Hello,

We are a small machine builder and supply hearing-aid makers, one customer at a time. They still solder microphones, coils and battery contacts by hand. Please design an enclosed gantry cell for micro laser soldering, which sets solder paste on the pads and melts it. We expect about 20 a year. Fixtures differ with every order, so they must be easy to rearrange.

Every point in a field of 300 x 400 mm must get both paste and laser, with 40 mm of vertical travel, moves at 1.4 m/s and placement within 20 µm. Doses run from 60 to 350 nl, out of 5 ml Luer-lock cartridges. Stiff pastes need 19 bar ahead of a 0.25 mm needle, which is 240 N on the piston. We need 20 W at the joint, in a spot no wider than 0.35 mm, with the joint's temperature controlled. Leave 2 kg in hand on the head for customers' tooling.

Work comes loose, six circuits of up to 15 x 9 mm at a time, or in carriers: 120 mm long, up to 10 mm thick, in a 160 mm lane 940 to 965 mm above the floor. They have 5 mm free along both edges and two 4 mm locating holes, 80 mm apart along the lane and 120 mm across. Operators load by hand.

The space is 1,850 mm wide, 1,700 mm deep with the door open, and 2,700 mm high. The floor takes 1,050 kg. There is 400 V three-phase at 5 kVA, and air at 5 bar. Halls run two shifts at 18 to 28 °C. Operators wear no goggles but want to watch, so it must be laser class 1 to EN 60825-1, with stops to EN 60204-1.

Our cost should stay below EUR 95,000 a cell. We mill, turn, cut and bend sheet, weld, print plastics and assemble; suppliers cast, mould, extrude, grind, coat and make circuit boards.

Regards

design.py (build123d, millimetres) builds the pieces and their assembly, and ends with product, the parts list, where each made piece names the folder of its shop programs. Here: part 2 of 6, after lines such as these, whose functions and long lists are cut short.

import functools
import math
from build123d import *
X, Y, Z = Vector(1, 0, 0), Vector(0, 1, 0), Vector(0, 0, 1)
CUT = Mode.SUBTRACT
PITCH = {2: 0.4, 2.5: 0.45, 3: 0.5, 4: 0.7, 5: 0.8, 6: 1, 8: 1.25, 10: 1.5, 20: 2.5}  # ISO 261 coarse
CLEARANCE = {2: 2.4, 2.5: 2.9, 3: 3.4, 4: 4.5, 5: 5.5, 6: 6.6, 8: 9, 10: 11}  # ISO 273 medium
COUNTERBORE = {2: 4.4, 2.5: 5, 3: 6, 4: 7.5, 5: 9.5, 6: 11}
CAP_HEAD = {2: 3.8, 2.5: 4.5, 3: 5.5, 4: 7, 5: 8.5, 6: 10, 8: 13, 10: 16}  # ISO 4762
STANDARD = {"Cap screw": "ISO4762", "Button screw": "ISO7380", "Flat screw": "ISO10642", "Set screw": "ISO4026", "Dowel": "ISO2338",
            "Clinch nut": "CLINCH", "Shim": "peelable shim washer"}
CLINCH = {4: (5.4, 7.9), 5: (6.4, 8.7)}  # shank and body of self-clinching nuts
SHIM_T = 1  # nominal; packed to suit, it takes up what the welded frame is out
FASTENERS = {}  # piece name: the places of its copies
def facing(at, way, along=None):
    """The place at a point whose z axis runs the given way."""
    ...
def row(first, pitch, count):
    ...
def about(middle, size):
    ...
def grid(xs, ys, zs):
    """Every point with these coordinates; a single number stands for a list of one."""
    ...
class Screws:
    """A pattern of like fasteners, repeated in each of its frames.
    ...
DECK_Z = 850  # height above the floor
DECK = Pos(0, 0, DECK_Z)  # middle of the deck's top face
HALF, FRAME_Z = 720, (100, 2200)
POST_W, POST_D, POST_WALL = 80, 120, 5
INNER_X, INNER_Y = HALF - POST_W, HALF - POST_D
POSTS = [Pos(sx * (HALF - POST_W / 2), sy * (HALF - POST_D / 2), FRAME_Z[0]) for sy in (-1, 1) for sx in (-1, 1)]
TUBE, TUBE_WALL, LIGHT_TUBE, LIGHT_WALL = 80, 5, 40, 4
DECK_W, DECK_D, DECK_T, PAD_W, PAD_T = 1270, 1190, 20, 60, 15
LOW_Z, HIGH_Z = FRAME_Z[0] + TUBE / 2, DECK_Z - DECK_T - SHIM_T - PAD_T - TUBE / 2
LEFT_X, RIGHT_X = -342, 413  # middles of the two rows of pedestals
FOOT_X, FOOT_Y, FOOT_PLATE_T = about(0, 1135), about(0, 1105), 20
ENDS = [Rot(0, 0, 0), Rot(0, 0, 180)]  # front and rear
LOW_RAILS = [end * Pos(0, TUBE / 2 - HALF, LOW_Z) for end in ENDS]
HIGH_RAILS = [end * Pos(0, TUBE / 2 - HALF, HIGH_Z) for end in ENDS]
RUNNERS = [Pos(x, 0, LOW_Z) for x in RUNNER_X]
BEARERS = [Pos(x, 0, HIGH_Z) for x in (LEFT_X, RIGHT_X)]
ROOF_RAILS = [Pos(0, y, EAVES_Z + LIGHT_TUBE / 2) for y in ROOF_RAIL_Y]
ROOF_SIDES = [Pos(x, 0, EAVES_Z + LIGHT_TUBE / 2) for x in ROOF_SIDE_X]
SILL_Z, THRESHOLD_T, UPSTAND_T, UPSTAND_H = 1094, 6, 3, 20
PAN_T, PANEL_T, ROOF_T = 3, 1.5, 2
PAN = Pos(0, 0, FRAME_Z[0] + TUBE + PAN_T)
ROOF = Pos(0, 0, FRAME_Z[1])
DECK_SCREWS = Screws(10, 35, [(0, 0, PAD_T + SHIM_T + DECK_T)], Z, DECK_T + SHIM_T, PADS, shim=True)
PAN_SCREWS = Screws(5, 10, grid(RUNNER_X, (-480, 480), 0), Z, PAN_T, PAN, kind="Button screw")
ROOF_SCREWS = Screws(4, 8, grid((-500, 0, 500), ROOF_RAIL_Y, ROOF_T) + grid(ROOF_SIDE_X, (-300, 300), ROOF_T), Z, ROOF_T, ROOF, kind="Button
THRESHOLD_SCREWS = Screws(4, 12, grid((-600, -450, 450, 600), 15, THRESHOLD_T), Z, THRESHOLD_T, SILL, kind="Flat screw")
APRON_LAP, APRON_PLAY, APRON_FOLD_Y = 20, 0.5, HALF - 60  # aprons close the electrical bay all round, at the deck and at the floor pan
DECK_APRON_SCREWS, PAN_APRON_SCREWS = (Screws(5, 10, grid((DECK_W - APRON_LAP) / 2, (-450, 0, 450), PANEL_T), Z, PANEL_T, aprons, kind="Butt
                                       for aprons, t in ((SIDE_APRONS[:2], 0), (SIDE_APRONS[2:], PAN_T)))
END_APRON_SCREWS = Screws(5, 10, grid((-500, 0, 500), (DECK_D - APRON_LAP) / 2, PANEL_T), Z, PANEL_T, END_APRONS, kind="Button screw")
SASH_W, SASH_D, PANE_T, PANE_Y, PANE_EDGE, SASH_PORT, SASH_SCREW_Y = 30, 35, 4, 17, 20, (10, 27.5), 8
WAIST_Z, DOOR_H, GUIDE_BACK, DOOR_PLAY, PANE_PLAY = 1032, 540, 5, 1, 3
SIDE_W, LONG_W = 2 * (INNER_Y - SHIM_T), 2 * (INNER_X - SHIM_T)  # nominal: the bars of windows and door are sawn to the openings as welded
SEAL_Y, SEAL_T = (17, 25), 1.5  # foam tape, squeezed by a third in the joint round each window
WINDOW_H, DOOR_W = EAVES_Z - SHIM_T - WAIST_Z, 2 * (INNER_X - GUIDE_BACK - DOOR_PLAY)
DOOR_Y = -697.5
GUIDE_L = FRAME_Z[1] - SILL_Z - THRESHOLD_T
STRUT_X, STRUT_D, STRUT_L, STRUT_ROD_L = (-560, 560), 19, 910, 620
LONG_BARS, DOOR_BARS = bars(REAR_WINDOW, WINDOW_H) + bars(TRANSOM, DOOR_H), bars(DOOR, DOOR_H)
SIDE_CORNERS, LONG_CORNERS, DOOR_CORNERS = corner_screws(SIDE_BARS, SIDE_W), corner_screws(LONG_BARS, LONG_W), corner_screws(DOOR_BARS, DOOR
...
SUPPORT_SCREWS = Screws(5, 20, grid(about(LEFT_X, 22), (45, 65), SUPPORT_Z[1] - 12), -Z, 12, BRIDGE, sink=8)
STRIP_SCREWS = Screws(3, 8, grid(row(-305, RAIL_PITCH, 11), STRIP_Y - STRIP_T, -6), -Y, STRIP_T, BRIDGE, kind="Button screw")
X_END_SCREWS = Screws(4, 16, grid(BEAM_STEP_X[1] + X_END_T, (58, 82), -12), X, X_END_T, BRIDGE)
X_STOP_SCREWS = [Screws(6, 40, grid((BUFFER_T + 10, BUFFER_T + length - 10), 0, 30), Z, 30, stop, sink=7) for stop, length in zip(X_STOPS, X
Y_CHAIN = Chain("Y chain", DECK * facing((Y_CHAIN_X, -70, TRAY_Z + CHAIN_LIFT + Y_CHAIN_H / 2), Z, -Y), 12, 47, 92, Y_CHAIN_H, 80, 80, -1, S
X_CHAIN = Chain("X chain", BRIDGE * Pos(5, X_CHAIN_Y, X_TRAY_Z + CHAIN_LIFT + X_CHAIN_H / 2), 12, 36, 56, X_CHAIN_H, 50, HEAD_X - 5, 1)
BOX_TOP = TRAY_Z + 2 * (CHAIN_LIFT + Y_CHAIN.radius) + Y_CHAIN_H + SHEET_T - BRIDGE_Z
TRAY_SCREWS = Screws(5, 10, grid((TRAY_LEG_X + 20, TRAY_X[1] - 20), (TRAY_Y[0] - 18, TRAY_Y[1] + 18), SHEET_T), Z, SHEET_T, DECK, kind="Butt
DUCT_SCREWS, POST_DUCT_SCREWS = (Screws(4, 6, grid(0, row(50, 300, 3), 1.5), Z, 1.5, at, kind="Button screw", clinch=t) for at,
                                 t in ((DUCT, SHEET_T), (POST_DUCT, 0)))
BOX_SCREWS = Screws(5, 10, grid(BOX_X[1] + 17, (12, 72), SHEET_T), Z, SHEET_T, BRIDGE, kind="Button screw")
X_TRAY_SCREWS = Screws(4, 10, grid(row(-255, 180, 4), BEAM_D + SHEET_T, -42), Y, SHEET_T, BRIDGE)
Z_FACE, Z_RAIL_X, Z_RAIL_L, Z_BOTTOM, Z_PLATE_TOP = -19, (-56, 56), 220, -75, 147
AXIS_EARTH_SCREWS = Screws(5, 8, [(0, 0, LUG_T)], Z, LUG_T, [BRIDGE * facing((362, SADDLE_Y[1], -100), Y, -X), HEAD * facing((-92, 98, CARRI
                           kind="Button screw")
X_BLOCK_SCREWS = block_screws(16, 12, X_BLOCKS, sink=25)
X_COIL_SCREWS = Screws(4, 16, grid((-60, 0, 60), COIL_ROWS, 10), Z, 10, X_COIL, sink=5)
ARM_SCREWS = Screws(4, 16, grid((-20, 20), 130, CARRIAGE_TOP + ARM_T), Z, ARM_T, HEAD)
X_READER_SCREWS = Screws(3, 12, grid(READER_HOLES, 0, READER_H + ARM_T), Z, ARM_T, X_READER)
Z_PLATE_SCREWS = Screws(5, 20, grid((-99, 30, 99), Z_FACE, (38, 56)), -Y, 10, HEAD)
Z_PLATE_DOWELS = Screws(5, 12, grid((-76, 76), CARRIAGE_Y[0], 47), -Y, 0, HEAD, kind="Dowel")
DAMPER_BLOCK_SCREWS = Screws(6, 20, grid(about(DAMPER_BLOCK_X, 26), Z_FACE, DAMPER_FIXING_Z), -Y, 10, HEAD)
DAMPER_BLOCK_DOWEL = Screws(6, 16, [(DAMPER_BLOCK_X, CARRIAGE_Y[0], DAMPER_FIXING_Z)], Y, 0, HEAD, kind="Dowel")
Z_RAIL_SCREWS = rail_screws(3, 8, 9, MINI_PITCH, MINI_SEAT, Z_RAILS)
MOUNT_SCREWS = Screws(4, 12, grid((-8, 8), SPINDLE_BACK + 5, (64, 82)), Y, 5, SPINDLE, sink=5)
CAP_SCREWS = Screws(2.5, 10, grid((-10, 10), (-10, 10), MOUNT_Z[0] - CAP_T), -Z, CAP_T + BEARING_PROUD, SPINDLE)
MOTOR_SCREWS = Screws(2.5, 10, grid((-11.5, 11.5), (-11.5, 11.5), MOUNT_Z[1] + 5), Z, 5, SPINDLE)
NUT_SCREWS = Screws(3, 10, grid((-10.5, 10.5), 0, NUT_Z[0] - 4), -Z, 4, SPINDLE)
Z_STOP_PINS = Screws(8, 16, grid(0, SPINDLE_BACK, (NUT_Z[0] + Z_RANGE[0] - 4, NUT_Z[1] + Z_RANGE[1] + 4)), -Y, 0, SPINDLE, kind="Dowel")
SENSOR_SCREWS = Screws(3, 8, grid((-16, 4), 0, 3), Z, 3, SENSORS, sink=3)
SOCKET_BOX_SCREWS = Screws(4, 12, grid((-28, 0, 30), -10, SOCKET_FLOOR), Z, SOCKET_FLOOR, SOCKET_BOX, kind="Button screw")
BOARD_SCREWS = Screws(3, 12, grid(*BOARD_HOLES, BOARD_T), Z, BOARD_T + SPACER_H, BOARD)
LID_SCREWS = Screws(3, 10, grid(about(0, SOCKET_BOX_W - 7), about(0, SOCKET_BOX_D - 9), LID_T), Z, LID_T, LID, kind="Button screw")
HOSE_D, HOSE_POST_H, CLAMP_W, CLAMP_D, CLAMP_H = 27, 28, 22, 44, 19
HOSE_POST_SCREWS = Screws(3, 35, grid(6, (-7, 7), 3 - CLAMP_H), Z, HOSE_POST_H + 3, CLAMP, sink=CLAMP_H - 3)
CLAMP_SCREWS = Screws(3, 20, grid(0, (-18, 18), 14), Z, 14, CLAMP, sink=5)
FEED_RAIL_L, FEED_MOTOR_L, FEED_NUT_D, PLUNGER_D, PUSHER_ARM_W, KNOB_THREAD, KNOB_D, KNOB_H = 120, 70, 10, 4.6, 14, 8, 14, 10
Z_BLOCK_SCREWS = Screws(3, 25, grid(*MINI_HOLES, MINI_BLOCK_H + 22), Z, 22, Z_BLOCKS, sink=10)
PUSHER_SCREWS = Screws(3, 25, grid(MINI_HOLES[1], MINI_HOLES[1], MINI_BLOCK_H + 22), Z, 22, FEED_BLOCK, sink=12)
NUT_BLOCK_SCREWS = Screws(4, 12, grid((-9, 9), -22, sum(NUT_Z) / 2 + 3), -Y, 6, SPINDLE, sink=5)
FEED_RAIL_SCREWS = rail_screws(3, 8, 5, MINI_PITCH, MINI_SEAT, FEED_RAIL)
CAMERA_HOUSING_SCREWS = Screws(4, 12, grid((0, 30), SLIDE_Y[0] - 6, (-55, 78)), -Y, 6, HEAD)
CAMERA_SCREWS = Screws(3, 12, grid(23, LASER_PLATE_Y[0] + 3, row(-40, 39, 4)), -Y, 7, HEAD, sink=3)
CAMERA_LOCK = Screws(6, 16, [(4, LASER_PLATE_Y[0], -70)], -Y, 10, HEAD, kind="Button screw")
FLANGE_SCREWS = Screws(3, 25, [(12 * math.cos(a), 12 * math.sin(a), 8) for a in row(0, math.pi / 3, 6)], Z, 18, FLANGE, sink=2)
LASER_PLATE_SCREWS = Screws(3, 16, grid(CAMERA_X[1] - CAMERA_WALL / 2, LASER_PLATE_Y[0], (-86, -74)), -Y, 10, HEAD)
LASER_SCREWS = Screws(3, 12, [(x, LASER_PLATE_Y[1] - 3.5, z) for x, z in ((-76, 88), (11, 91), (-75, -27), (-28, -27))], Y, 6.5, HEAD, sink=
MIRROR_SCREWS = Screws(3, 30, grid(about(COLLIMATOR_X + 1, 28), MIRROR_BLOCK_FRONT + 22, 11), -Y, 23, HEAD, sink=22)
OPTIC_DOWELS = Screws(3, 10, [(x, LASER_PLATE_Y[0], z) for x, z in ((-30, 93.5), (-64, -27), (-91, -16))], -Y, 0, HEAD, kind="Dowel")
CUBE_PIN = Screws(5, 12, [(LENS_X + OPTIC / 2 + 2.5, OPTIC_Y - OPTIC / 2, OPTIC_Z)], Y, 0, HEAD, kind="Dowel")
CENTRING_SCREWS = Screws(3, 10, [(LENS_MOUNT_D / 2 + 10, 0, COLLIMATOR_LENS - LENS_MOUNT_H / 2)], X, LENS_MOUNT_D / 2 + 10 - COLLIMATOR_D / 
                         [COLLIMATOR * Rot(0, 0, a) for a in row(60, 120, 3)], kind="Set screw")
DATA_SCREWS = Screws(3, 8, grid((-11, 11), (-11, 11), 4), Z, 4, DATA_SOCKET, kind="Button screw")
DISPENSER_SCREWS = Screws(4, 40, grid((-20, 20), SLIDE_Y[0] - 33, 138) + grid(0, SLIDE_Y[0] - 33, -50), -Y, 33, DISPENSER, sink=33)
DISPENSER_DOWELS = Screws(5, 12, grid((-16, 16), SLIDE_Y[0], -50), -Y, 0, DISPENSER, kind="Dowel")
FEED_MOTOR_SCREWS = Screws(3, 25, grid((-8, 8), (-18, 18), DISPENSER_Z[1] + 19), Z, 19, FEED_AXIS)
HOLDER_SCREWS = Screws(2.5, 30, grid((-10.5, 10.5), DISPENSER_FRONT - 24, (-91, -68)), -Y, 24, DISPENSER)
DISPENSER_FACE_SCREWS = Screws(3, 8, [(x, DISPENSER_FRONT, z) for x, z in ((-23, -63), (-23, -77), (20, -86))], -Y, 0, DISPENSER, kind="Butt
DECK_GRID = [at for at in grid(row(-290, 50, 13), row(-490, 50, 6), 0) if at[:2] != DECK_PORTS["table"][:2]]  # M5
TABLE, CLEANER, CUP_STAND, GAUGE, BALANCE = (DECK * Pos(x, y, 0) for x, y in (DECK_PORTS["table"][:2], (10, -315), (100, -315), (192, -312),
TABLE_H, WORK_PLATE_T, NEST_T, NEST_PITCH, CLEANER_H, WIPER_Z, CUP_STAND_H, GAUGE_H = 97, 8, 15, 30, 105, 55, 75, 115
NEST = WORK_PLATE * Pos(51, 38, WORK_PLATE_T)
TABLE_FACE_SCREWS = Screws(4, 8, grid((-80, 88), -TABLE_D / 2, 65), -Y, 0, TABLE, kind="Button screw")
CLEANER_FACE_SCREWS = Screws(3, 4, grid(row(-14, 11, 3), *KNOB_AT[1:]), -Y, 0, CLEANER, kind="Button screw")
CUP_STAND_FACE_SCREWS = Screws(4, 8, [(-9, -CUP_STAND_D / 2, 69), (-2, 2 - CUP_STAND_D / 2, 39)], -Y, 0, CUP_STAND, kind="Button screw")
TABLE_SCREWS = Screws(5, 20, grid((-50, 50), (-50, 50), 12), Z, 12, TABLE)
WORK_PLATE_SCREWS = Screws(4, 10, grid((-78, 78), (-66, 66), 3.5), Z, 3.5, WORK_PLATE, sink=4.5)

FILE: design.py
NEST_SCREWS = Screws(4, 16, [(-38, 0, 9), (38, 0, 9)], Z, 9, NEST, sink=6)
NEST_DOWELS = Screws(5, 12, [(-38, -42, 0), (-38, 20, 0)], Z, 0, NEST, kind="Dowel")
CLEANER_SCREWS = Screws(5, 20, grid(0, (-75, 75), 12), Z, 12, CLEANER)
CUP_STAND_SCREWS = Screws(5, 40, grid(10, (-25, 25), 32), Z, 32, CUP_STAND, sink=CUP_STAND_H - 32)
CUP = CUP_STAND * Pos(0, 0, CUP_STAND_H)
CUP_D, CUP_H, CUP_WALL = 64, 35, 3
SUCTION_AT = (14, -12, 62)  # where the bore from the cup's floor meets the one from the fitting
CUP_FITTING = CUP_STAND * facing((24, *SUCTION_AT[1:]), X)
CUP_SCREW = Screws(4, 10, [(0, 0, CUP_WALL)], Z, CUP_WALL, CUP)
GAUGE_SCREWS = Screws(5, 20, grid((-32, 18), 72, 12), Z, 12, GAUGE)
BALANCE_SCREWS = Screws(5, 12, grid((-30, 30), -108, 4), Z, 4, BALANCE)
CONVEYOR = DECK * Pos(-10, -100, 0)  # the side panels are closed: this cell stands alone; carriers are laid on at the left and taken off at the end bar
CHEEK_L, CHEEK_Y, CHEEK_H, SHAFT_X, SHAFT_Z, PULLEY_D, BELT_T, BELT_W, BELT_Y = 760, (-90, -80), 118, (300, -300), 88, 24, 1.5, 6, 75
CHEEKS = [CONVEYOR * end for end in ENDS]
CHEEK_FEET = [cheek * Pos(x, CHEEK_Y[0], 0) for cheek in CHEEKS for x in (-252, 252)]
SHAFT, IDLER_AXIS = (CONVEYOR * facing((x, 0, SHAFT_Z), Y, Z) for x in SHAFT_X)
PULLEYS, SHAFT_BEARINGS, IDLERS = ([axis * Rot(a, 0, 0) * Pos(0, 0, z) for a in (180, 0)] for axis,
                                   z in ((SHAFT, BELT_Y), (SHAFT, -CHEEK_Y[1]), (IDLER_AXIS, BELT_Y)))
BELT_MOTOR = SHAFT * Pos(0, 0, -CHEEK_Y[0])
SENSOR_POST = CONVEYOR * Pos(118, 50, 0)
BEARING_SEAT, JOURNAL, SHAFT_FLAT, SHAFT_ENDS = 16.02, 8.006, 3.6, (-86, 104)  # seats for retaining compound; 8 k5
PULLEY_RIM, EYE_Z, EYE_D = -3.5, 84, 18
FOOT_DOWN_SCREWS = Screws(5, 20, [(0, -24, 12)], Z, 12, CHEEK_FEET)
FOOT_SIDE_SCREWS = Screws(5, 20, grid(0, -12, (30, 55)), -Y, 12, CHEEK_FEET, sink=4)
BED_SCREWS = Screws(4, 16, grid(row(-210, 140, 4), CHEEK_Y[0], SHAFT_Z + 7), -Y, 10, CHEEKS, kind="Button screw")
HOLD_DOWN_SCREWS = Screws(4, 16, grid((-120, 120), sum(CHEEK_Y) / 2, CHEEK_H + 8), Z, 8, CONVEYOR, sink=6)
PULLEY_SCREWS = Screws(4, 4, [(9, 0, -9)], X, 0, PULLEYS, kind="Set screw")
IDLER_SCREWS = Screws(5, 25, [(0, 0, -2.5)], -Z, 7.5, IDLERS)
SHAFT_COVER, IDLER_NUTS = SHAFT * facing((0, 0, CHEEK_Y[0]), -Z), [at * Pos(0, 0, -CHEEK_Y[0] - BELT_Y) for at in IDLERS]
BELT_MOTOR_SCREWS = Screws(4, 12, grid(0, (-27, 27), 5), Z, 5, BELT_MOTOR)
GUIDE_STRIP_X, GUIDE_STRIP_Z, GUIDE_STRIP_W, GUIDE_STRIP_T = (180, 314), 107, 10, 5
GUIDE_STRIPS = [cheek * Pos(side * sum(GUIDE_STRIP_X) / 2, CHEEK_Y[1], GUIDE_STRIP_Z) for cheek in CHEEKS for side in (-1, 1)]
GUIDE_STRIP_SCREWS = [Screws(3, 8, grid((-54, 0, 54), -10, 0), -Y, 10 - GUIDE_STRIP_T, strips, kind=kind)
                      for strips, kind in ((GUIDE_STRIPS[:2], "Button screw"), (GUIDE_STRIPS[2:], "Flat screw"))]
END_BAR_X, END_BAR_Z = (322, 365), (94, 112)  # a released carrier waits against it
END_BAR_SCREWS = [Screws(4, 20, grid((337, 355), side * CHEEK_Y[0], 106), -side * Y, 10, CONVEYOR, kind="Button screw") for side in (1, -1)]
# At the station a lift takes the stopped carrier off the belts on two pins and presses it under the lips of the hold downs
STATION_X, CARRIER_L, EDGE_LIP = -10, 120, 5  # IPC-SMEMA-9851 edge clearance
LIP_NOSE, LIP_BEVEL, LIP_TOP = 2, 5, 13  # the lips are bevelled back to clear the needle's hub
LIFT, LIFT_STROKE, LIFT_PORTS, LIFT_H, LIFT_TOP, LIFT_PLATE_T = CONVEYOR * Pos(STATION_X, 0, 0), 20, (22, 58), 73, 89, 8
LIFT_PINS, LIFT_PIN_D, LIFT_PIN_HEAD = [(side * 40, side * 60, LIFT_TOP + LIFT_PLATE_T) for side in (-1, 1)], 4, 3.992  # shank m6, head g6
LIFT_SCREWS = Screws(5, 12, grid(0, (-49, 49), 4), Z, 4, LIFT)
LIFT_PLATE_SCREWS = Screws(4, 10, grid(0, (-14, 14), LIFT_TOP + 3.5), Z, 3.5, LIFT, sink=4.5)
NOZZLE_W, NOZZLE_H, NOZZLE_SLOT, NOZZLE_HOSE_Y = 108, 16, (76, 9, 38), DECK_PORTS["fumes"][1] - CONVEYOR.position.Y
NOZZLE_SCREWS = Screws(4, 16, grid(about(0, NOZZLE_W - 16), -sum(CHEEK_Y) / 2, CHEEK_H + 8), Z, 8, LIFT, sink=NOZZLE_H - 8)
STOPPER, STOPPER_STROKE, STOPPER_PORTS = LIFT * Pos(CARRIER_L / 2 + 4, 0, 0) * Rot(0, 0, 90), 10, (22, 62)
CHEEK_PORT = CONVEYOR * facing((-222, CHEEK_Y[0], 29), -Y, X)
STOPPER_SCREWS = Screws(5, 12, grid((-20, 20), 16, 4), Z, 4, STOPPER)
SENSOR_POST_SCREWS = Screws(5, 20, grid((-22, 22), 0, 12), Z, 12, SENSOR_POST)

# ---------------------------------------------------------------- materials and finishes
ALU, EXTRUDED, STEEL, SHEET, STAINLESS, BRASS = "aluminium 6061-T6", "aluminium 6063-T6", "mild steel S235", "steel DC01", "stainless steel 303", "brass C360"
BLACK, DARK, BRIGHT, GREY = "#1e1f21 anodised", "#3a3d41 anodised", "aluminium", "#8f93a6 anodised"
BLUE, PALE, WHITE, GREEN = "#2b2f73 paint", "#c9ccc6 paint", "#f2f3f5 plastic", "#7fa565 plastic"
GROUND = "#cfd0d4 steel"
PIECES, THREADS = {}, []


def listed(name, **entry):
    """Enters a piece in the parts list, with the threads that its function cuts."""
    def enter(build):
        @functools.cache
        @functools.wraps(build)
        def make():
            THREADS.clear()
            shape = build()
            if THREADS:
                entry["threads"] = list(THREADS)
            return shape
        PIECES[name] = make.entry = entry
        make.title = name
        return make
    return enter


def made(name, material, finish):
    return listed(name, folder=name.lower().replace(" ", "_"), material=material, finish=finish)


def bought(name, what, material, finish, grams):
    return listed(name, bought=what, material=material, finish=finish, grams=grams)


# ---------------------------------------------------------------- features, for use inside BuildPart
LEAD_IN = 0.3
DOWEL_SLOT = 2  # a dowel's slot is so much longer than wide
ON_BASE = (Align.CENTER, Align.CENTER, Align.MIN)
UNDER_TOP = (Align.CENTER, Align.CENTER, Align.MAX)


def block(x, y, z, mode=Mode.ADD):
    """A box between three pairs of coordinates."""
    with Locations((sum(x) / 2, sum(y) / 2, sum(z) / 2)):
        Box(abs(x[1] - x[0]), abs(y[1] - y[0]), abs(z[1] - z[0]), mode=mode)


def rod(d, at, way, length, mode=Mode.ADD):
    """Cylinders that start at one point, or at each of a list."""
    with Locations(*[facing(p, way) for p in (at if isinstance(at, list) else [at])]):
        Cylinder(d / 2, length, align=ON_BASE, mode=mode)


def prism(axis, span, corners, mode=Mode.ADD):
    """An outline extruded along an axis. Corners are (y, z), (x, z) or (x, y); a third number rounds the corner."""
    plane, way = {"x": (Plane.YZ, X), "y": (Plane.XZ, Y), "z": (Plane.XY, Z)}[axis]
    with BuildSketch(plane.offset(span[0] * plane.z_dir.dot(way))) as outline:
        Polygon(*[c[:2] for c in corners], align=None)
        for u, v, r in (c for c in corners if len(c) == 3 and c[2]):
            fillet(outline.vertices().sort_by_distance((u, v, 0))[0], r)
    extrude(outline.sketch, span[1] - span[0], dir=way, mode=mode)


def rounded(u, v, r):
    return [(u[0], v[0], r), (u[1], v[0], r), (u[1], v[1], r), (u[0], v[1], r)]


def folded(line, t):
    """The section of a sheet folded at right angles, inside radius t. The metal lies to the left of the line."""
    ways = [(Vector(*b) - Vector(*a)).normalized() for a, b in zip(line, line[1:])]
    near, far = [], []
    for (u, v), before, after in zip(line, ways[:1] + ways, ways + ways[-1:]):
        turn = round(before.cross(after).Z)
        shift = Z.cross(before + after if turn else before) * t
        near.append((u, v, {0: 0, 1: 2 * t, -1: t}[turn]))
        far.append((u + shift.X, v + shift.Y, {0: 0, 1: t, -1: 2 * t}[turn]))
    return near + far[::-1]


def turned(profile, mode=Mode.ADD):
    """A profile of (diameter, z) revolved about the z axis."""
    with BuildSketch(Plane.XZ) as section:
        Polygon(*[(d / 2, z) for d, z in profile], align=None)
    revolve(section.sketch, Axis.Z, mode=mode)


def hexagon(across, span, mode=Mode.ADD):
    prism("z", span, [(across / math.sqrt(3) * math.cos(a), across / math.sqrt(3) * math.sin(a)) for a in row(0, math.pi / 3, 6)], mode)


def tube(axis, span, u, v, wall):
    """A hollow section to EN 10219."""
    prism(axis, span, rounded(u, v, 2 * wall))
    prism(axis, span, rounded((u[0] + wall, u[1] - wall), (v[0] + wall, v[1] - wall), wall), CUT)


def thread(d, pitch, at, way, length, male=False):
    ends = [[round(v, 3) for v in p] for p in (Vector(at), Vector(at) + way * length)]
    THREADS.append({"male": male, "d": d, "pitch": pitch, "from": ends[0], "to": ends[1]})


def tapped(d, pitch, at, way, length):
    """Threads right through a wall of this thickness."""
    rod(d, at, way, length, CUT)
    for p in at if isinstance(at, list) else [at]:
        thread(d, pitch, p, way, length)


def seat(d, at, way, depth):
    """A fitting bore with its lead-in."""
    rod(d, at, way, depth, CUT)
    with Locations(facing(at, way)):
        Cone(d / 2 + LEAD_IN, d / 2, LEAD_IN, align=ON_BASE, mode=CUT)


def port(at, frame, depth):
    """A 16 mm hole for the bush that stands at a place."""
    with Locations(frame.inverse() * at):
        Cylinder(8, depth, align=UNDER_TOP, mode=CUT)


def stud(d, pitch, at, way, length):
    rod(d, at, way, length)
    thread(d, pitch, at, way, length, male=True)


def clear(screws, frame=None):
    """Clearance holes with their counterbores or countersinks. frame: where the piece stands, if the pattern isn't its own."""
    with Locations(*screws.seen_from(frame)):
        Cylinder(CLEARANCE[screws.d] / 2, screws.grip, align=UNDER_TOP, mode=CUT)
        if screws.sink:
            Cylinder(COUNTERBORE[screws.d] / 2, screws.sink, align=ON_BASE, mode=CUT)
        if screws.kind == "Flat screw":
            Cone(screws.d / 2, 1.12 * screws.d, 0.62 * screws.d, align=UNDER_TOP, mode=CUT)


def tap(part, screws, frame=None, through=0):
    """Tapped holes for those screws of a pattern that enter this piece: blind, or through a wall of the thickness given; or holes for its clinch nuts."""
    pitch = PITCH[screws.d]
    depth = through or math.ceil(screws.length - screws.grip + 1.5 * pitch)
    mouths = [at * Pos(0, 0, -screws.grip) for at in screws.seen_from(frame)]
    mouths = [at for at in mouths if part.part.is_inside((at * Pos(0, 0, -1)).position)]
    if mouths and screws.clinch:
        with Locations(*mouths):
            Cylinder(CLINCH[screws.d][0] / 2, screws.clinch, align=UNDER_TOP, mode=CUT)
        return
    if mouths:
        with Locations(*mouths):
            Cylinder(screws.d / 2, depth, align=UNDER_TOP, mode=CUT)
            if not through:
                Cylinder((screws.d - pitch) / 2, depth + 2 * pitch, align=UNDER_TOP, mode=CUT)
    for at in mouths:
        thread(screws.d, pitch, at.position, -at.z_axis.direction, depth)


def ream(dowels, frame=None, reach=0, slotted=False):
    """H7 holes for dowels, half of whose length lies in each piece. slotted: the second is a slot that points at the first."""
    places, depth = dowels.seen_from(frame), reach or dowels.length / 2 + 1.5
    with Locations(*places):
        Cylinder(dowels.d / 2, 2 * depth, mode=CUT)
    if slotted:
        first, second = places[:2]
        with BuildSketch(Plane(second.position, x_dir=second.position - first.position, z_dir=second.z_axis.direction)) as slot:
            SlotOverall(dowels.d + DOWEL_SLOT, dowels.d)
        extrude(slot.sketch, depth, both=True, mode=CUT)


@functools.cache
def make_fastener(name):
    kind, size = name.rsplit(" ", 1)
    d, length = map(float, (size.lstrip("M") + "x0").split("x")[:2])
    PIECES[name] = {"bought": f"{STANDARD[kind]} {size}"}
    with BuildPart() as part:
        if length:
            rod(d, (0, 0, 0), Z if kind == "Dowel" else -Z, length)
        if kind == "Cap screw":
            rod(CAP_HEAD[d], (0, 0, 0), Z, d)
            hexagon(0.8 * d, (0.45 * d, d), CUT)
        elif kind == "Button screw":
            turned([(0, 0), (1.9 * d, 0), (1.9 * d, 0.1 * d), (1.6 * d, 0.3 * d), (0.9 * d, 0.55 * d), (0, 0.55 * d)])
            hexagon(0.6 * d, (0.1 * d, d), CUT)
        elif kind == "Flat screw":
            Cone(d / 2, 1.12 * d, 0.62 * d, align=UNDER_TOP)
            hexagon(0.6 * d, (-0.45 * d, 0), CUT)
        elif kind == "Set screw":
            hexagon(0.5 * d, (-0.5 * d, 0), CUT)
        elif kind == "Clinch nut":
            shank, body = CLINCH[d]
            turned([(d, -0.9), (shank, -0.9), (shank, 0), (body, 0), (body, 2), (d, 2)])
        elif kind == "Shim":
            turned([(CLEARANCE[d], 0), (3 * d, 0), (3 * d, SHIM_T), (CLEARANCE[d], SHIM_T)])
            PIECES[name] |= {"material": "stainless steel 304", "finish": "stainless steel"}
    return part.part


def fasteners(name):
    """Every copy of one fastener, in its place."""
    shift = -float(name.rpartition("x")[2]) / 2 if name.startswith("Dowel") else 0
    return [at * Pos(0, 0, shift) * make_fastener(name) for at in FASTENERS[name]]


# ---------------------------------------------------------------- welded frame
def post(at, ports=()):
    with BuildPart() as part:
        tube("z", (0, FRAME_Z[1] - FRAME_Z[0]), about(0, POST_W), about(0, POST_D), POST_WALL)
        for screws in (TALL_SCREWS, SHORT_SCREWS, GUIDE_SCREWS, SIDE_PANEL_SCREWS, CONSOLE_SCREWS, DOOR_SWITCH_SCREWS, POST_DUCT_SCREWS, WINDOW_STOP_SCREWS):
            tap(part, screws, at, through=POST_WALL)
        for bush_at in ports:
            port(bush_at, at, 15)
    return part.part


@made("Front left post", STEEL, BLUE)
def make_front_left_post():
    return post(POSTS[0])


@made("Front right post", STEEL, BLUE)
def make_front_right_post():
    return post(POSTS[1], (CONSOLE_PORT, POST_PORT))


@made("Rear left post", STEEL, BLUE)
def make_rear_left_post():
    return post(POSTS[2])


@made("Rear right post", STEEL, BLUE)
def make_rear_right_post():
    return post(POSTS[3])


@made("Low rail", STEEL, BLUE)
def make_low_rail():
    with BuildPart() as part:
        tube("x", (-INNER_X, INNER_X), about(0, TUBE), about(0, TUBE), TUBE_WALL)
        for screws in (MIDDLE_PANEL_SCREWS, OUTER_PANEL_SCREWS):
            tap(part, screws, LOW_RAILS[0], through=TUBE_WALL)
        tapped(8, PITCH[8], grid(STRUT_X, DOOR_Y + HALF - TUBE / 2, TUBE / 2), -Z, TUBE_WALL)
    return part.part


@made("High rail", STEEL, BLUE)
def make_high_rail():
    with BuildPart() as part:
        tube("x", (-INNER_X, INNER_X), about(0, TUBE), about(0, TUBE), TUBE_WALL)
        for screws in (MIDDLE_PANEL_SCREWS, OUTER_PANEL_SCREWS):
            tap(part, screws, HIGH_RAILS[0], through=TUBE_WALL)
        rod(STRUT_D + 1, grid(STRUT_X, DOOR_Y + HALF - TUBE / 2, TUBE / 2), -Z, TUBE, CUT)
    return part.part


@made("Runner", STEEL, BLUE)
def make_runner():
    with BuildPart() as part:
        tube("y", about(0, 2 * (HALF - TUBE)), about(0, TUBE), about(0, TUBE), TUBE_WALL)
        tap(part, PAN_SCREWS, RUNNERS[0], through=TUBE_WALL)
        rod(24, grid(0, FOOT_Y, -TUBE / 2), Z, TUBE_WALL, CUT)  # room for the stems of the feet
    return part.part


@made("Bearer", STEEL, BLUE)
def make_bearer():
    with BuildPart() as part:
        tube("y", about(0, 2 * (HALF - TUBE)), about(0, TUBE), about(0, TUBE), TUBE_WALL)
        tap(part, EARTH_SCREWS, BEARERS[1], through=TUBE_WALL)
        tap(part, PLATE_TOP_SCREWS, BEARERS[0], through=TUBE_WALL)
        rod(22, [(0, at.position.Y, TUBE / 2) for at in LEFT_BOLTS.places], -Z, TUBE, CUT)  # for the key to the left beam's bolts
    return part.part


@made("Deck pad", STEEL, BLUE)
def make_deck_pad():
    with BuildPart() as part:
        block(about(0, PAD_W - 10), about(0, PAD_W), (0, PAD_T))
        tap(part, DECK_SCREWS, through=PAD_T)
    return part.part


@made("Foot plate", STEEL, BLUE)
def make_foot_plate():
    with BuildPart() as part:
        block(about(0, PAD_W - 10), about(0, TUBE), (-FOOT_PLATE_T, 0))
        tapped(20, PITCH[20], (0, 0, 0), -Z, FOOT_PLATE_T)
    return part.part


@made("Roof rail", STEEL, BLUE)
def make_roof_rail():
    with BuildPart() as part:
        tube("x", (-INNER_X, INNER_X), about(0, LIGHT_TUBE), about(0, LIGHT_TUBE), LIGHT_WALL)
        tap(part, ROOF_SCREWS, ROOF_RAILS[0], through=LIGHT_WALL)
    return part.part


@made("Roof side rail", STEEL, BLUE)
def make_roof_side_rail():
    with BuildPart() as part:
        tube("y", (-INNER_Y, INNER_Y), about(0, LIGHT_TUBE), about(0, LIGHT_TUBE), LIGHT_WALL)
        tap(part, ROOF_SCREWS, ROOF_SIDES[0], through=LIGHT_WALL)
    return part.part


@made("Sill rail", STEEL, BLUE)
def make_sill_rail():
    with BuildPart() as part:
        tube("x", (-INNER_X, INNER_X), about(0, TUBE), (-LIGHT_TUBE, 0), LIGHT_WALL)
        tap(part, THRESHOLD_SCREWS, through=LIGHT_WALL)
        rod(STRUT_D + 1, grid(STRUT_X, DOOR_Y + HALF - TUBE / 2, 0), -Z, LIGHT_TUBE, CUT)
    return part.part


@bought("Levelling foot", "levelling foot 120 mm, M20, 15 kN", "steel", "zinc steel", 1200)
def make_levelling_foot():
    with BuildPart() as part:
        turned([(0, 0), (120, 0), (120, 14), (100, 26), (36, 34), (0, 34)])
        stud(20, PITCH[20], (0, 0, 34), Z, 90)
    return part.part


@listed("Foot nut", bought="ISO4032 M20")
def make_foot_nut():
    with BuildPart() as part:
        hexagon(30, (0, 18))
        rod(20, (0, 0, 0), Z, 18, CUT)
    return part.part


@made("Floor pan", "galvanised steel DX51D", "zinc steel")
def make_floor_pan():
    with BuildPart() as part:
        prism("z", (-PAN_T, 0), rounded(about(0, DECK_W), about(0, DECK_D + 140), 5))
        clear(PAN_SCREWS)
        for screws in (PLATE_FOOT_SCREWS, PAN_APRON_SCREWS, *UNIT_SCREWS.values()):
            tap(part, screws, PAN)
    return part.part


@bought("Blanking plug", "push-in blind grommet 20", "rubber EPDM", "black rubber", 3)
def make_blanking_plug():
    return bush(STRUT_D + 1, 0, TUBE_WALL + 1)


@made("Side apron", SHEET, PALE)
def make_side_apron():
    with BuildPart() as part:
        prism("z", (0, PANEL_T), rounded((DECK_W / 2 - APRON_LAP, HALF - APRON_PLAY), about(0, 2 * (INNER_Y - APRON_PLAY)), 1))
        clear(DECK_APRON_SCREWS)
    return part.part


@made("End apron", SHEET, PALE)
def make_end_apron():
    with BuildPart() as part:
        edge, foot = DECK_D / 2 - APRON_LAP, HIGH_Z + TUBE / 2 + APRON_PLAY - DECK_Z
        prism("x", about(0, 2 * (INNER_X - APRON_PLAY)), folded([(edge, 0), (APRON_FOLD_Y, 0), (APRON_FOLD_Y, foot)], PANEL_T))
        for side in (-1, 1):  # notches for the side aprons
            block((side * (DECK_W / 2 - APRON_LAP - APRON_PLAY), side * INNER_X), (edge, INNER_Y), (0, PANEL_T), CUT)
        clear(END_APRON_SCREWS)
    return part.part


# ---------------------------------------------------------------- hood
def sash(length):
    """The frame profile of panes and door: a chamber, a screw port, the pane's groove and a shadow line."""
    prism("z", about(0, length), [(0, 0), (12, 0), (12, 1), (16, 1), (16, 0), (SASH_W - 2, 0), (SASH_W, 2), (SASH_W, SASH_D), (0, SASH_D)])
    block((PANE_EDGE, SASH_W), (PANE_Y, PANE_Y + PANE_T + 0.6), about(0, length), CUT)
    block((4, SASH_W - 4), (4, 12), about(0, length), CUT)
    rod(4.2, (*SASH_PORT, -length / 2), Z, length, CUT)

def upright(height, fixing=None):
    with BuildPart() as part:
        length = height - 2 * SASH_W
        sash(length)
        for end in (-1, 1):
            tapped(5, PITCH[5], (*SASH_PORT, end * length / 2), -end * Z, 18)
        if fixing:
            clear(fixing)
        else:
            rod(TARGET_D, (TARGET_X, 0, 0), Y, 4, CUT)
    return part.part


def bar(width, corners):
    with BuildPart() as part:
        sash(width)
        clear(corners)
    return part.part


def pane(width, height):
    with BuildPart() as part:
        block(about(0, width - 2 * PANE_EDGE - PANE_PLAY), (PANE_Y, PANE_Y + PANE_T), (PANE_EDGE, height - PANE_EDGE - PANE_PLAY))  # laser-protective grade, OD 6 at 980 nm
    return part.part


@made("Tall upright", EXTRUDED, DARK)
def make_tall_upright():
    return upright(WINDOW_H, TALL_SCREWS)


@made("Short upright", EXTRUDED, DARK)
def make_short_upright():
    return upright(DOOR_H, SHORT_SCREWS)


@made("Door upright", EXTRUDED, DARK)
def make_door_upright():
    return upright(DOOR_H)


@made("Side bar", EXTRUDED, DARK)
def make_side_bar():
    return bar(SIDE_W, SIDE_CORNERS)


@made("Long bar", EXTRUDED, DARK)
def make_long_bar():
    return bar(LONG_W, LONG_CORNERS)


@made("Door top bar", EXTRUDED, DARK)
def make_door_top_bar():
    return bar(DOOR_W, DOOR_CORNERS)


@made("Door bottom bar", EXTRUDED, DARK)
def make_door_bottom_bar():
    with BuildPart() as part:
        sash(DOOR_W)
        clear(DOOR_CORNERS)
        clear(HANDLE_SCREWS, DOOR_BARS[0])
        tapped(6, PITCH[6], grid(0, SASH_D / 2, STRUT_X), X, 12)
        rod(5, grid(0, SASH_D / 2, STRUT_X), X, 14, CUT)
    return part.part


@made("Side pane", "acrylic", "#eceded plastic")
def make_side_pane():
    return pane(SIDE_W, WINDOW_H)


@made("Rear pane", "acrylic", "#ffffff plastic")
def make_rear_pane():
    return pane(LONG_W, WINDOW_H)


@made("Transom pane", "acrylic", "clear")
def make_transom_pane():
    return pane(LONG_W, DOOR_H)


@made("Door pane", "acrylic", "clear")
def make_door_pane():
    return pane(DOOR_W, DOOR_H)


@made("Door guide", "HDPE", "black plastic")
def make_door_guide():
    with BuildPart() as part:
        block((0, 18), about(0, SASH_D + 8), (0, GUIDE_L))
        block((GUIDE_BACK, 18), about(0, SASH_D + DOOR_PLAY), (0, GUIDE_L), CUT)
        clear(GUIDE_SCREWS)
    return part.part


@made("Threshold", EXTRUDED, "#55595e anodised")
def make_threshold():
    with BuildPart() as part:
        block((-INNER_X, INNER_X), about(0, TUBE), (0, THRESHOLD_T))
        block((-INNER_X, INNER_X), (DOOR_GAP, DOOR_GAP + UPSTAND_T), (0, THRESHOLD_T + UPSTAND_H))  # the door shuts in front of this upstand
        for y in (23, 32):
            block((-INNER_X, INNER_X), (y, y + 2), (THRESHOLD_T - 1, THRESHOLD_T), CUT)
        clear(THRESHOLD_SCREWS)
        rod(STRUT_D + 1, grid(STRUT_X, DOOR_Y + HALF - TUBE / 2, 0), Z, THRESHOLD_T, CUT)
    return part.part


@bought("Door brush", "self-adhesive light-tight pile seal 10 x 5.5", "felt", "black rubber", 25)
def make_door_brush():
    with BuildPart() as part:
        block(about(0, 2 * (INNER_X - 18.5)), (-DOOR_GAP - 0.5, 0), (0, BRUSH_W))
    return part.part


def seal(width, height):
    """Up one side of a window, over its top and down the other."""
    with BuildPart() as part:
        block(about(0, width + 2 * SEAL_T), SEAL_Y, (0, height + SEAL_T))
        block(about(0, width), SEAL_Y, (0, height), CUT)
    return part.part


@bought("Side seal", "self-adhesive black foam tape 8 x 1.5 x 3450", "foam", "black rubber", 6)
def make_side_seal():
    return seal(SIDE_W, WINDOW_H)


@bought("Rear seal", "self-adhesive black foam tape 8 x 1.5 x 3530", "foam", "black rubber", 6)
def make_rear_seal():
    return seal(LONG_W, WINDOW_H)


@bought("Transom seal", "self-adhesive black foam tape 8 x 1.5 x 2360", "foam", "black rubber", 4)
def make_transom_seal():
    return seal(LONG_W, DOOR_H)


@made("Window stop", "aluminium 5052-H32", BLACK)
def make_window_stop():
    with BuildPart() as part:
        prism("z", (0, WINDOW_STOP_T), rounded(about(0, WINDOW_STOP_L), about(0, WINDOW_STOP_W), 2))
        clear(WINDOW_STOP_SCREWS)
    return part.part


@bought("Door handle", "bow handle, 300 mm centres, M5", "aluminium", BRIGHT, 120)
def make_door_handle():
    with BuildPart() as part:
        rod(12, grid(about(0, HANDLE_SPAN), 0, 0), Z, 28)
        rod(14, (-HANDLE_SPAN / 2 - 20, 0, 30), X, HANDLE_SPAN + 40)
        tap(part, HANDLE_SCREWS)
    return part.part


GAS_SPRING = "gas spring with 20 N friction brake, holds at any height, 55 N, 570 mm stroke"


@bought("Gas spring tube", GAS_SPRING, "steel", "black paint", 600)
def make_gas_spring_tube():
    with BuildPart() as part:
        rod(STRUT_D, (0, 0, 0), Z, STRUT_L)
        rod(8.1, (0, 0, STRUT_L), -Z, STRUT_ROD_L, CUT)
        stud(8, PITCH[8], (0, 0, 0), -Z, 8)
    return part.part


@bought("Gas spring rod", GAS_SPRING, "steel", "chrome", 250)
def make_gas_spring_rod():
    with BuildPart() as part:
        rod(8, (0, 0, 0), -Z, STRUT_ROD_L)
        stud(6, PITCH[6], (0, 0, 0), Z, 10)
    return part.part


def panel(x):
    """The blank of a lower panel."""
    prism("y", about(0, PANEL_T), rounded(x, (0, PANEL_H), PANEL_R))


def middle_panel():
    """A lower panel with both its upright edges joggled outward."""
    angle, (outside, inside) = math.radians(JOGGLE_ANGLE), about(0, PANEL_T)
    foot, edge, mitre = PANEL_SEAM - JOGGLE / math.tan(angle), PANEL_SEAM + PANEL_LAP, PANEL_T * math.tan(angle / 2)
    right = [(foot - mitre, outside, PANEL_T), (PANEL_SEAM - mitre, outside - JOGGLE, 2 * PANEL_T), (edge, outside - JOGGLE, 0),
             (edge, inside - JOGGLE, 0), (PANEL_SEAM, inside - JOGGLE, PANEL_T), (foot, inside, 2 * PANEL_T)]
    prism("z", (0, PANEL_H), right + [(-x, y, r) for x, y, r in right[::-1]])
    prism("y", (outside - JOGGLE, inside), rounded((-edge, edge), (0, PANEL_H), PANEL_R), Mode.INTERSECT)


@made("Side panel", SHEET, PALE)
def make_side_panel():
    with BuildPart() as part:
        panel((-PANEL_END, PANEL_END))
        clear(SIDE_PANEL_SCREWS)
    return part.part


@made("Outer panel", SHEET, PALE)
def make_outer_panel():
    with BuildPart() as part:
        panel((PANEL_SEAM + 1, PANEL_END))
        clear(OUTER_PANEL_SCREWS)
    return part.part


@made("Front panel", SHEET, PALE)
def make_front_panel():
    with BuildPart() as part:
        middle_panel()
        clear(MIDDLE_PANEL_SCREWS)
        with BuildSketch(Plane.XZ), Locations((0, 240)), GridLocations(110, 16, 5, 16):
            SlotOverall(90, 6)
        extrude(amount=PANEL_T, both=True, mode=CUT)
    return part.part


@made("Service panel", SHEET, PALE)
def make_service_panel():
    with BuildPart() as part:
        middle_panel()
        clear(MIDDLE_PANEL_SCREWS)
        clear(FAN_SCREWS, MIDDLE_PANELS[1])
        tap(part, PANEL_EARTH_SCREW)
        rod(22.5, SWITCH_AT, Y, PANEL_T, CUT)
        rod(20.5, [INLET_AT, AIR_AT], Y, PANEL_T, CUT)
        rod(50, EXHAUST_AT, Y, PANEL_T, CUT)
        with BuildSketch(Plane.XZ), Locations(*[(x, z) for x, _, z in FAN_AT]), GridLocations(70, 10, 2, 13):
            SlotOverall(64, 6)
        extrude(amount=PANEL_T, both=True, mode=CUT)
    return part.part


@made("Roof", SHEET, PALE)
def make_roof():
    with BuildPart() as part:
        prism("z", (0, ROOF_T), rounded((-HALF, HALF), (-HALF, HALF), 2 * POST_WALL))
        clear(ROOF_SCREWS)
        for screws in (TOWER_SCREWS, HANGER_SCREWS):
            tap(part, screws, ROOF)
        rod(12, (TOWER.position.X, TOWER.position.Y, 0), Z, ROOF_T, CUT)
    return part.part


@bought("Signal tower", "LED signal tower 24 V 5 W with laser emission lamp", "PC", "#d9822b plastic", 450)
def make_signal_tower():
    with BuildPart() as part:
        turned([(0, -4), (11.6, -4), (11.6, 0), (70, 0), (70, 5), (30, 5), (24, 20), (24, 80), (44, 90), (44, 244), (36, 248), (0, 248)])
        for z in row(125, 40, 3):
            turned([(41, z), (44, z), (44, z + 3), (41, z + 3)], CUT)
        clear(TOWER_SCREWS)
    return part.part


@bought("Hose hanger", "ceiling bracket for 27 mm guide hose, sliding or locked", "PA6", "black plastic", 60)
def make_hose_hanger():
    with BuildPart() as part:
        block((-36, 36), (-15, 15), (-5, 0))
        prism("y", (-15, 15), [(-20, -5), (-20, -70, 12), (20, -70, 12), (20, -5)])
        rod(HOSE_D + 1, (0, -15, -HANGER_DROP), Y, 30, CUT)
        clear(HANGER_SCREWS)
    return part.part


@made("Console", ALU, BRIGHT)
def make_console():
    with BuildPart() as part:
        prism("z", (0, CONSOLE_H), [(-55, 0), (CONSOLE_W, 0), (CONSOLE_W, CONSOLE_D), (0, CONSOLE_D), (0, CONSOLE_EAR), (-55, CONSOLE_EAR)])
        prism("y", (4, CONSOLE_D), rounded((8, CONSOLE_W - 8), (8, CONSOLE_H - 8), 14), CUT)
        prism("y", (0, 4), rounded(about(CONSOLE_W / 2, SCREEN[0]), about(SCREEN[2], SCREEN[1]), 11), CUT)
        rod(22.5, [at.position for at in BUTTONS], Y, 4, CUT)  # IEC 60947-5-1 mounting holes
        port(CONSOLE_PORT, CONSOLE, 8)
        clear(CONSOLE_SCREWS)
        tap(part, CONSOLE_LID_SCREWS)
    return part.part


@made("Console lid", SHEET, PALE)
def make_console_lid():
    with BuildPart() as part:
        prism("y", (CONSOLE_D, CONSOLE_D + PANEL_T), rounded((1, CONSOLE_W), (0, CONSOLE_H), 2))
        clear(CONSOLE_LID_SCREWS)
    return part.part


def bush(hole, bore, length):
    with BuildPart() as part:
        turned([(bore, -length), (hole - 1, -length), (hole + 0.3, 1 - length), (hole + 0.3, 0), (hole + 4, 0), (hole + 3, 1.5), (bore, 1.5)])
    return part.part


@bought("Small bush", "push-in cable bush 16", "rubber EPDM", "black rubber", 1)
def make_small_bush():
    return bush(16, 13.6, 14)


@bought("Touch panel", "10 inch touch panel 24 V 12 W, with adhesive gasket", "glass", "#15181d plastic", 900)
def make_touch_panel():
    with BuildPart() as part:
        prism("y", (-4, 0), rounded(about(0, SCREEN[0] + 24), about(0, SCREEN[1] + 24), 6))
        prism("y", (0, 32), rounded(about(0, SCREEN[0] - 1), about(0, SCREEN[1] - 1), 11))
    return part.part


def panel_device(knob, back, neck=22):
    """A knob of this profile on a threaded neck."""
    turned([(0, 0), *knob, (0, knob[-1][1])])
    stud(neck, 1.5, (0, 0, 0), -Z, 14)
    rod(neck - 3, (0, 0, -14), -Z, back)


@bought("Stop button", "emergency stop button 22 mm, two NC contacts, 24 V 2 A", "PA6", "#c0281e plastic", 70)
def make_stop_button():
    with BuildPart() as part:
        panel_device([(30, 0), (30, 10), (22, 12), (22, 18), (40, 20), (40, 28), (30, 33)], 28)
    return part.part


@bought("Key switch", "key switch 22 mm that releases the laser, 24 V 2 A", "PA6", "chrome", 70)
def make_key_switch():
    with BuildPart() as part:
        panel_device([(30, 0), (30, 8), (20, 14)], 28)
        block((-1, 1), (-10, 10), (14, 34))
    return part.part


@bought("Reset button", "push button 22 mm, one NO contact, 24 V 2 A", "PA6", "#2a62b8 plastic", 40)
def make_reset_button():
    with BuildPart() as part:
        panel_device([(30, 0), (30, 9), (24, 9), (24, 12)], 28)
    return part.part


@bought("Main switch", "rotary main switch, four poles, 400 V 20 A", "PA6", "#c0281e plastic", 150)
def make_main_switch():
    with BuildPart() as part:
        panel_device([(64, 0), (64, 10), (46, 14)], 50)
        block((-5, 5), (-26, 26), (10, 34))
    return part.part


@bought("Mains gland", "cable gland M20 with strain relief, for 5 x 2.5 mm2 cable", "PA6", "grey plastic", 20)
def make_mains_gland():
    with BuildPart() as part:
        panel_device([(30, 0), (30, 6), (26, 6), (26, 24), (20, 28)], 2, 20)
        rod(12.4, (0, 0, -16), Z, 44, CUT)
    return part.part


@bought("Air inlet", "bulkhead push-in fitting M20 for 10 mm tube, 10 bar", "brass", "chrome", 60)
def make_air_inlet():
    with BuildPart() as part:
        panel_device([(28, 0), (28, 6), (16, 6), (16, 20)], 8, 20)
        rod(10.2, (0, 0, -22), Z, 42, CUT)
    return part.part


def ring_nut(d, pitch, height):
    with BuildPart() as part:
        hexagon(d + 5, (-height, 0))
        tapped(d, pitch, (0, 0, 0), -Z, height)
    return part.part


@bought("Panel nut", "ring nut M22 x 1.5", "PA6", "black plastic", 4)
def make_panel_nut():
    return ring_nut(22, 1.5, 5)


@bought("Gland nut", "lock nut M20 x 1.5", "brass", "nickel", 8)
def make_gland_nut():
    return ring_nut(20, 1.5, 5)


@bought("Plug nut", "lock nut M12 x 0.75", "brass", "nickel", 3)
def make_plug_nut():
    return ring_nut(12, 0.75, 4)


# ---------------------------------------------------------------- electrics
@made("Control plate", "galvanised steel DX51D", "zinc steel")
def make_control_plate():
    with BuildPart() as part:
        prism("x", about(0, PLATE_W), folded([(PLATE_FLANGE, PLATE_H), (0, PLATE_H), (0, 0), (PLATE_FLANGE, 0)], PLATE_T))
        clear(PLATE_FOOT_SCREWS)
        clear(PLATE_TOP_SCREWS)
        for screws in UNIT_SCREWS.values():
            tap(part, screws, CONTROL_PLATE)
    return part.part


def unit(name):
    with BuildPart() as part:
        width, length, height = UNITS[name][0]
        block(about(0, width), about(0, length + 36), (0, UNIT_EAR))
        block(about(0, width), about(0, length), (0, height))
        for y in about(0, length - 20):  # terminal strips
            block(about(0, width - 12), about(y, 12), (height, height + 10))
        with Locations((0, 0, height)), GridLocations(0, length / 12, 1, 5):  # vents
            Box(width - 16, 3, 4, mode=CUT)
        clear(UNIT_SCREWS[name])
    return part.part


@bought("Servo drive", "servo drive 400 V, 6 A rated, 18 A peak, with separate 24 V logic supply, encoder and limit inputs, safe stop 1, safe torque off and dynamic brake", "aluminium", "dark grey paint", 2700)
def make_servo_drive():
    return unit("Servo drive")


@bought("Axis controller", "three-axis servo controller 24 V, 5 A rated and 15 A peak an axis, with BiSS-C encoder inputs, brake output, separate motor supply and safe torque off", "aluminium", "black paint", 700)
def make_axis_controller():
    return unit("Axis controller")


@bought("Power supply", "power supply 230 V to 24 V 20 A, with a fuse for each of its outputs", "aluminium", BRIGHT, 1500)
def make_power_supply():
    return unit("Power supply")


@bought("Safety relay", "two-channel safety relay 24 V 3 W with manual reset, guard lock control, instant and delayed contacts", "PA6", "#e3c11c plastic", 350)
def make_safety_relay():
    return unit("Safety relay")


@bought("Contactor", "four-pole contactor 400 V 20 A, coil 24 V 4 W", "PA6", "grey plastic", 450)
def make_contactor():
    return unit("Contactor")


@bought("Breaker block", "circuit breakers 400 V 16 A and 230 V 10 A with terminals and earth bar", "PA6", "light grey plastic", 1100)
def make_breaker_block():
    return unit("Breaker block")


@bought("Mains filter", "mains filter, three phases and neutral, 400 V 16 A", "aluminium", BRIGHT, 1400)
def make_mains_filter():
    return unit("Mains filter")


@bought("Air unit", "filter regulator 5 bar with dump valve, two 5/2 valves and filtered ejector, 24 V", "aluminium", "#5a7fae paint", 900)
def make_air_unit():
    return unit("Air unit")


@bought("Laser source", "fibre-coupled diode laser, 25 W at 980 nm, air cooled, with gate and power inputs, 230 V 400 W", "aluminium", "light grey paint", 17000)
def make_laser_source():
    return unit("Laser source")


@bought("Process computer", "19 inch real-time computer with motion, vision, pyrometer and laser control cards, 230 V 350 W", "steel", "dark grey paint", 14000)
def make_process_computer():
    return unit("Process computer")


@bought("Fume extractor", "solder fume extractor with filter, 230 V 150 W", "steel", "light grey paint", 16000)
def make_fume_extractor():
    return unit("Fume extractor")


@bought("Ring terminal", "toothed earth ring terminal M5", "copper", "zinc steel", 1)
def make_ring_terminal():
    with BuildPart() as part:
        turned([(5.3, -LUG_T), (10, -LUG_T), (10, 0), (5.3, 0)])
        block((4, 18), (-2.5, 2.5), (-LUG_T, 0))
        rod(4.5, (9, 0, 1.6), X, 9)
    return part.part


@bought("Fan", "fan 180 mm 24 V 20 W, 500 m3/h", "PBT-GF30", "black plastic", 800)
def make_fan():
    with BuildPart() as part:
        prism("z", (0, FAN_T), rounded(about(0, FAN_SIZE), about(0, FAN_SIZE), 8))
        rod(FAN_SIZE - 6, (0, 0, 0), Z, FAN_T, CUT)
        rod(64, (0, 0, 6), Z, FAN_T - 8)
        with Locations((0, 0, FAN_T / 2 + 2)), PolarLocations(58.5, 7):
            Box(58, 32, 2, rotation=(50, 0, 0))
        tap(part, FAN_SCREWS)
    return part.part


# ---------------------------------------------------------------- deck and Y axis
@made("Deck", STEEL, "#747875 nickel")
def make_deck():
    with BuildPart() as part:
        prism("z", (-DECK_T, 0), rounded(about(0, DECK_W), about(0, DECK_D), 15))
        tapped(5, PITCH[5], DECK_GRID, -Z, 10)
        rod(5 - PITCH[5], DECK_GRID, -Z, 12, CUT)
        for x, y, d in DECK_PORTS.values():
            rod(d, (x, y, 0), -Z, DECK_T, CUT)
        for screws in (DECK_SCREWS, LEFT_BOLTS, RIGHT_BOLTS):
            clear(screws, DECK)
        for screws in (TRAY_SCREWS, FOOT_DOWN_SCREWS, SENSOR_POST_SCREWS, STOPPER_SCREWS, LIFT_SCREWS, BALANCE_SCREWS, EARTH_SCREWS, DECK_APRON_SCREWS,
                       END_APRON_SCREWS):
            tap(part, screws, DECK)
        ream(PEDESTAL_DOWELS, DECK, reach=DECK_T)
        tapped(12, 1.75, grid((-560, 560), (-470, 470), 0), -Z, DECK_T)  # for lifting eyes
    return part.part


@bought("Large bush", "push-in cable bush 50", "rubber EPDM", "black rubber", 8)
def make_large_bush():
    return bush(50, 46, DECK_T + 1)


@bought("Medium bush", "push-in cable bush 30", "rubber EPDM", "black rubber", 4)
def make_medium_bush():
    return bush(30, 27, DECK_T + 1)


@made("Left pedestal", STEEL, "#747875 nickel")
def make_left_pedestal():
    with BuildPart() as part:
        block(about(0, LEFT_W), about(0, PEDESTAL_L), (0, LEFT_PEDESTAL_H))
        rod(14, grid(0, PEDESTAL_BOLTS, 0), Z, LEFT_PEDESTAL_H, CUT)
        ream(PEDESTAL_DOWELS, reach=12, slotted=True)
    return part.part


@made("Right pedestal", ALU, BLACK)
def make_right_pedestal():
    with BuildPart() as part:
        block(about(0, RIGHT_W), about(0, PEDESTAL_L), (0, RIGHT_PEDESTAL_H))
        clear(RIGHT_BOLTS)
        tap(part, STRAP_SCREWS, RIGHT_PEDESTALS[0])
        ream(PEDESTAL_DOWELS, slotted=True)
        ream(WALL_DOWELS)
    return part.part


@made("Left beam", ALU, "#7f7d74 nickel")
def make_left_beam():
    with BuildPart() as part:
        block(about(LEFT_X, LEFT_W), SIDE_Y, (LEFT_PEDESTAL_H, LEFT_TOP))
        block((LEFT_X + 12, LEFT_X + LEFT_W / 2), SIDE_Y, (LEFT_TOP - 12, LEFT_TOP), CUT)
        block((LEFT_X - LEFT_W / 2, LEFT_X - RAIL_W / 2), SIDE_Y, (LEFT_TOP, LEFT_TOP + SHOULDER_H))
        tap(part, LEFT_BOLTS, DECK)
        tap(part, Y_RAIL_SCREWS, DECK)
    return part.part


@made("Drive wall", ALU, BLACK)
def make_drive_wall():
    with BuildPart() as part:
        block((WALL_X, WALL_X + WALL_T), WALL_Y, (RIGHT_PEDESTAL_H, WALL_TOP))
        for z in Y_RAIL_Z:  # the shoulders that the rails stand on
            block((WALL_X - SHOULDER_H, WALL_X), WALL_Y, (z - RAIL_W / 2 - 7, z - RAIL_W / 2))
        for screws in (RIGHT_BOLTS, Y_RAIL_SCREWS, Y_TRACK_SCREWS, Y_STOP_SCREWS, FRONT_END_SCREWS, REAR_END_SCREWS, LEDGE_SCREWS, SENSOR_SCREWS):
            tap(part, screws, DECK)
        ream(WALL_DOWELS, DECK, reach=12, slotted=True)
    return part.part


@made("End plate", ALU, BLACK)
def make_end_plate():
    with BuildPart() as part:
        block((END_X, WALL_X + WALL_T), (0, END_T), (RIGHT_PEDESTAL_H, END_TOP))
        clear(FRONT_END_SCREWS)
        tap(part, STRAP_SCREWS, through=END_T)
        tap(part, TERMINAL_SCREWS, END_PLATES[0], through=END_T)
        tapped(Y_DAMPER[0], DAMPER_PITCH, (Y_DAMPER_X, 0, Y_DAMPER_Z), Y, END_T)
    return part.part


@made("Earth strap", "copper", "copper")
def make_earth_strap():
    with BuildPart() as part:
        prism("y", (-STRAP_T, 0), [(359, 124, 2), (359, 107, 2), (370, 107, 2), (409, 150, 2), (409, 165, 2), (369, 165, 2),
                                   (369, 128, 2)])  # its left corner is cut back to clear the dispenser
        clear(STRAP_SCREWS)
    return part.part


@bought("Terminal box", "die-cast sensor terminal box, 24 V, eight ways", "aluminium", "#66676a paint", 300)
def make_terminal_box():
    with BuildPart() as part:
        block((-33, 33), (-42, 42), (0, 4))
        prism("z", (0, 70), rounded((-33, 33), (-28, 28), 4))
        clear(TERMINAL_SCREWS)
    return part.part


@made("Cable ledge", EXTRUDED, "#85898d anodised")
def make_cable_ledge():
    with BuildPart() as part:
        prism("y", about(0, LEDGE_L), [(0, 0), (0, -LEDGE_W), (LEDGE_T, -LEDGE_W), (LEDGE_T, -LEDGE_T), (LEDGE_W, -LEDGE_T), (LEDGE_W, 0)])
        clear(LEDGE_SCREWS)
    return part.part


@bought("Cable mount", "self-adhesive cable mount 22 x 28", "PA6", "#9aa0a0 plastic", 3)
def make_cable_mount():
    with BuildPart() as part:
        block((-11, 11), (-14, 14), (0, 2))
        block((-7, 7), (-4, 4), (2, 11))
        block((-4.5, 4.5), (-4, 4), (2, 9), CUT)
    return part.part


def rail_section(width, height, length, play=0, mode=Mode.ADD):
    """A profile rail with a ball groove down each side."""
    side = [(width / 2 + play, 0), (width / 2 + play, 0.4 * height), (0.38 * width + play, 0.52 * height), (0.38 * width + play, 0.66 * height),
            (width / 2 + play, 0.78 * height), (width / 2 + play, height + play)]
    prism("x", about(0, length), side + [(-y, z) for y, z in side[::-1]], mode)


def rail(width, height, length, screws):
    with BuildPart() as part:
        rail_section(width, height, length)
        clear(screws)
    return part.part


@bought("Y rail", "profile rail size 15 x 820, hardened and ground", "bearing steel 100Cr6", GROUND, 1190)
def make_y_rail():
    return rail(RAIL_W, RAIL_H, Y_RAIL_L, Y_RAIL_SCREWS)


@bought("X rail", "profile rail size 15 x 700, hardened and ground", "bearing steel 100Cr6", GROUND, 1015)
def make_x_rail():
    return rail(RAIL_W, RAIL_H, X_RAIL_L, X_RAIL_SCREWS)


@bought("Z rail", "miniature profile rail size 12 x 220, hardened and ground", "stainless steel 420", GROUND, 143)
def make_z_rail():
    return rail(MINI_W, MINI_H, Z_RAIL_L, Z_RAIL_SCREWS)


@bought("Feed rail", "miniature profile rail size 12 x 120, hardened and ground", "stainless steel 420", GROUND, 78)
def make_feed_rail():
    return rail(MINI_W, MINI_H, FEED_RAIL_L, FEED_RAIL_SCREWS)


@bought("Ball block", "linear guide ball block size 15, preloaded, with wipers and grease nipple", "bearing steel 100Cr6", "steel", 180)
def make_ball_block():
    with BuildPart() as part:
        block(about(0, 40), about(0, BLOCK_W), (4.3, BLOCK_H))
        prism("x", about(0, BLOCK_L), rounded(about(0, BLOCK_W - 1), (4.5, BLOCK_H - 1), 2))
        rod(5, (-BLOCK_L / 2, 0, 22), -X, 5)
        rail_section(RAIL_W, RAIL_H, BLOCK_L, 0.04, CUT)
        tap(part, Y_BLOCK_SCREWS)
    return part.part


def miniature_block(length, screws):
    with BuildPart() as part:
        block(about(0, length - 13), about(0, MINI_BLOCK_W), (3, MINI_BLOCK_H))
        block(about(0, length), about(0, MINI_BLOCK_W - 1), (3, MINI_BLOCK_H - 0.5))
        rail_section(MINI_W, MINI_H, length, 0.04, CUT)
        tap(part, screws)
    return part.part


@bought("Miniature block", "linear guide ball block, miniature size 12", "stainless steel 420", "steel", 34)
def make_miniature_block():
    return miniature_block(MINI_BLOCK_L, Z_BLOCK_SCREWS)
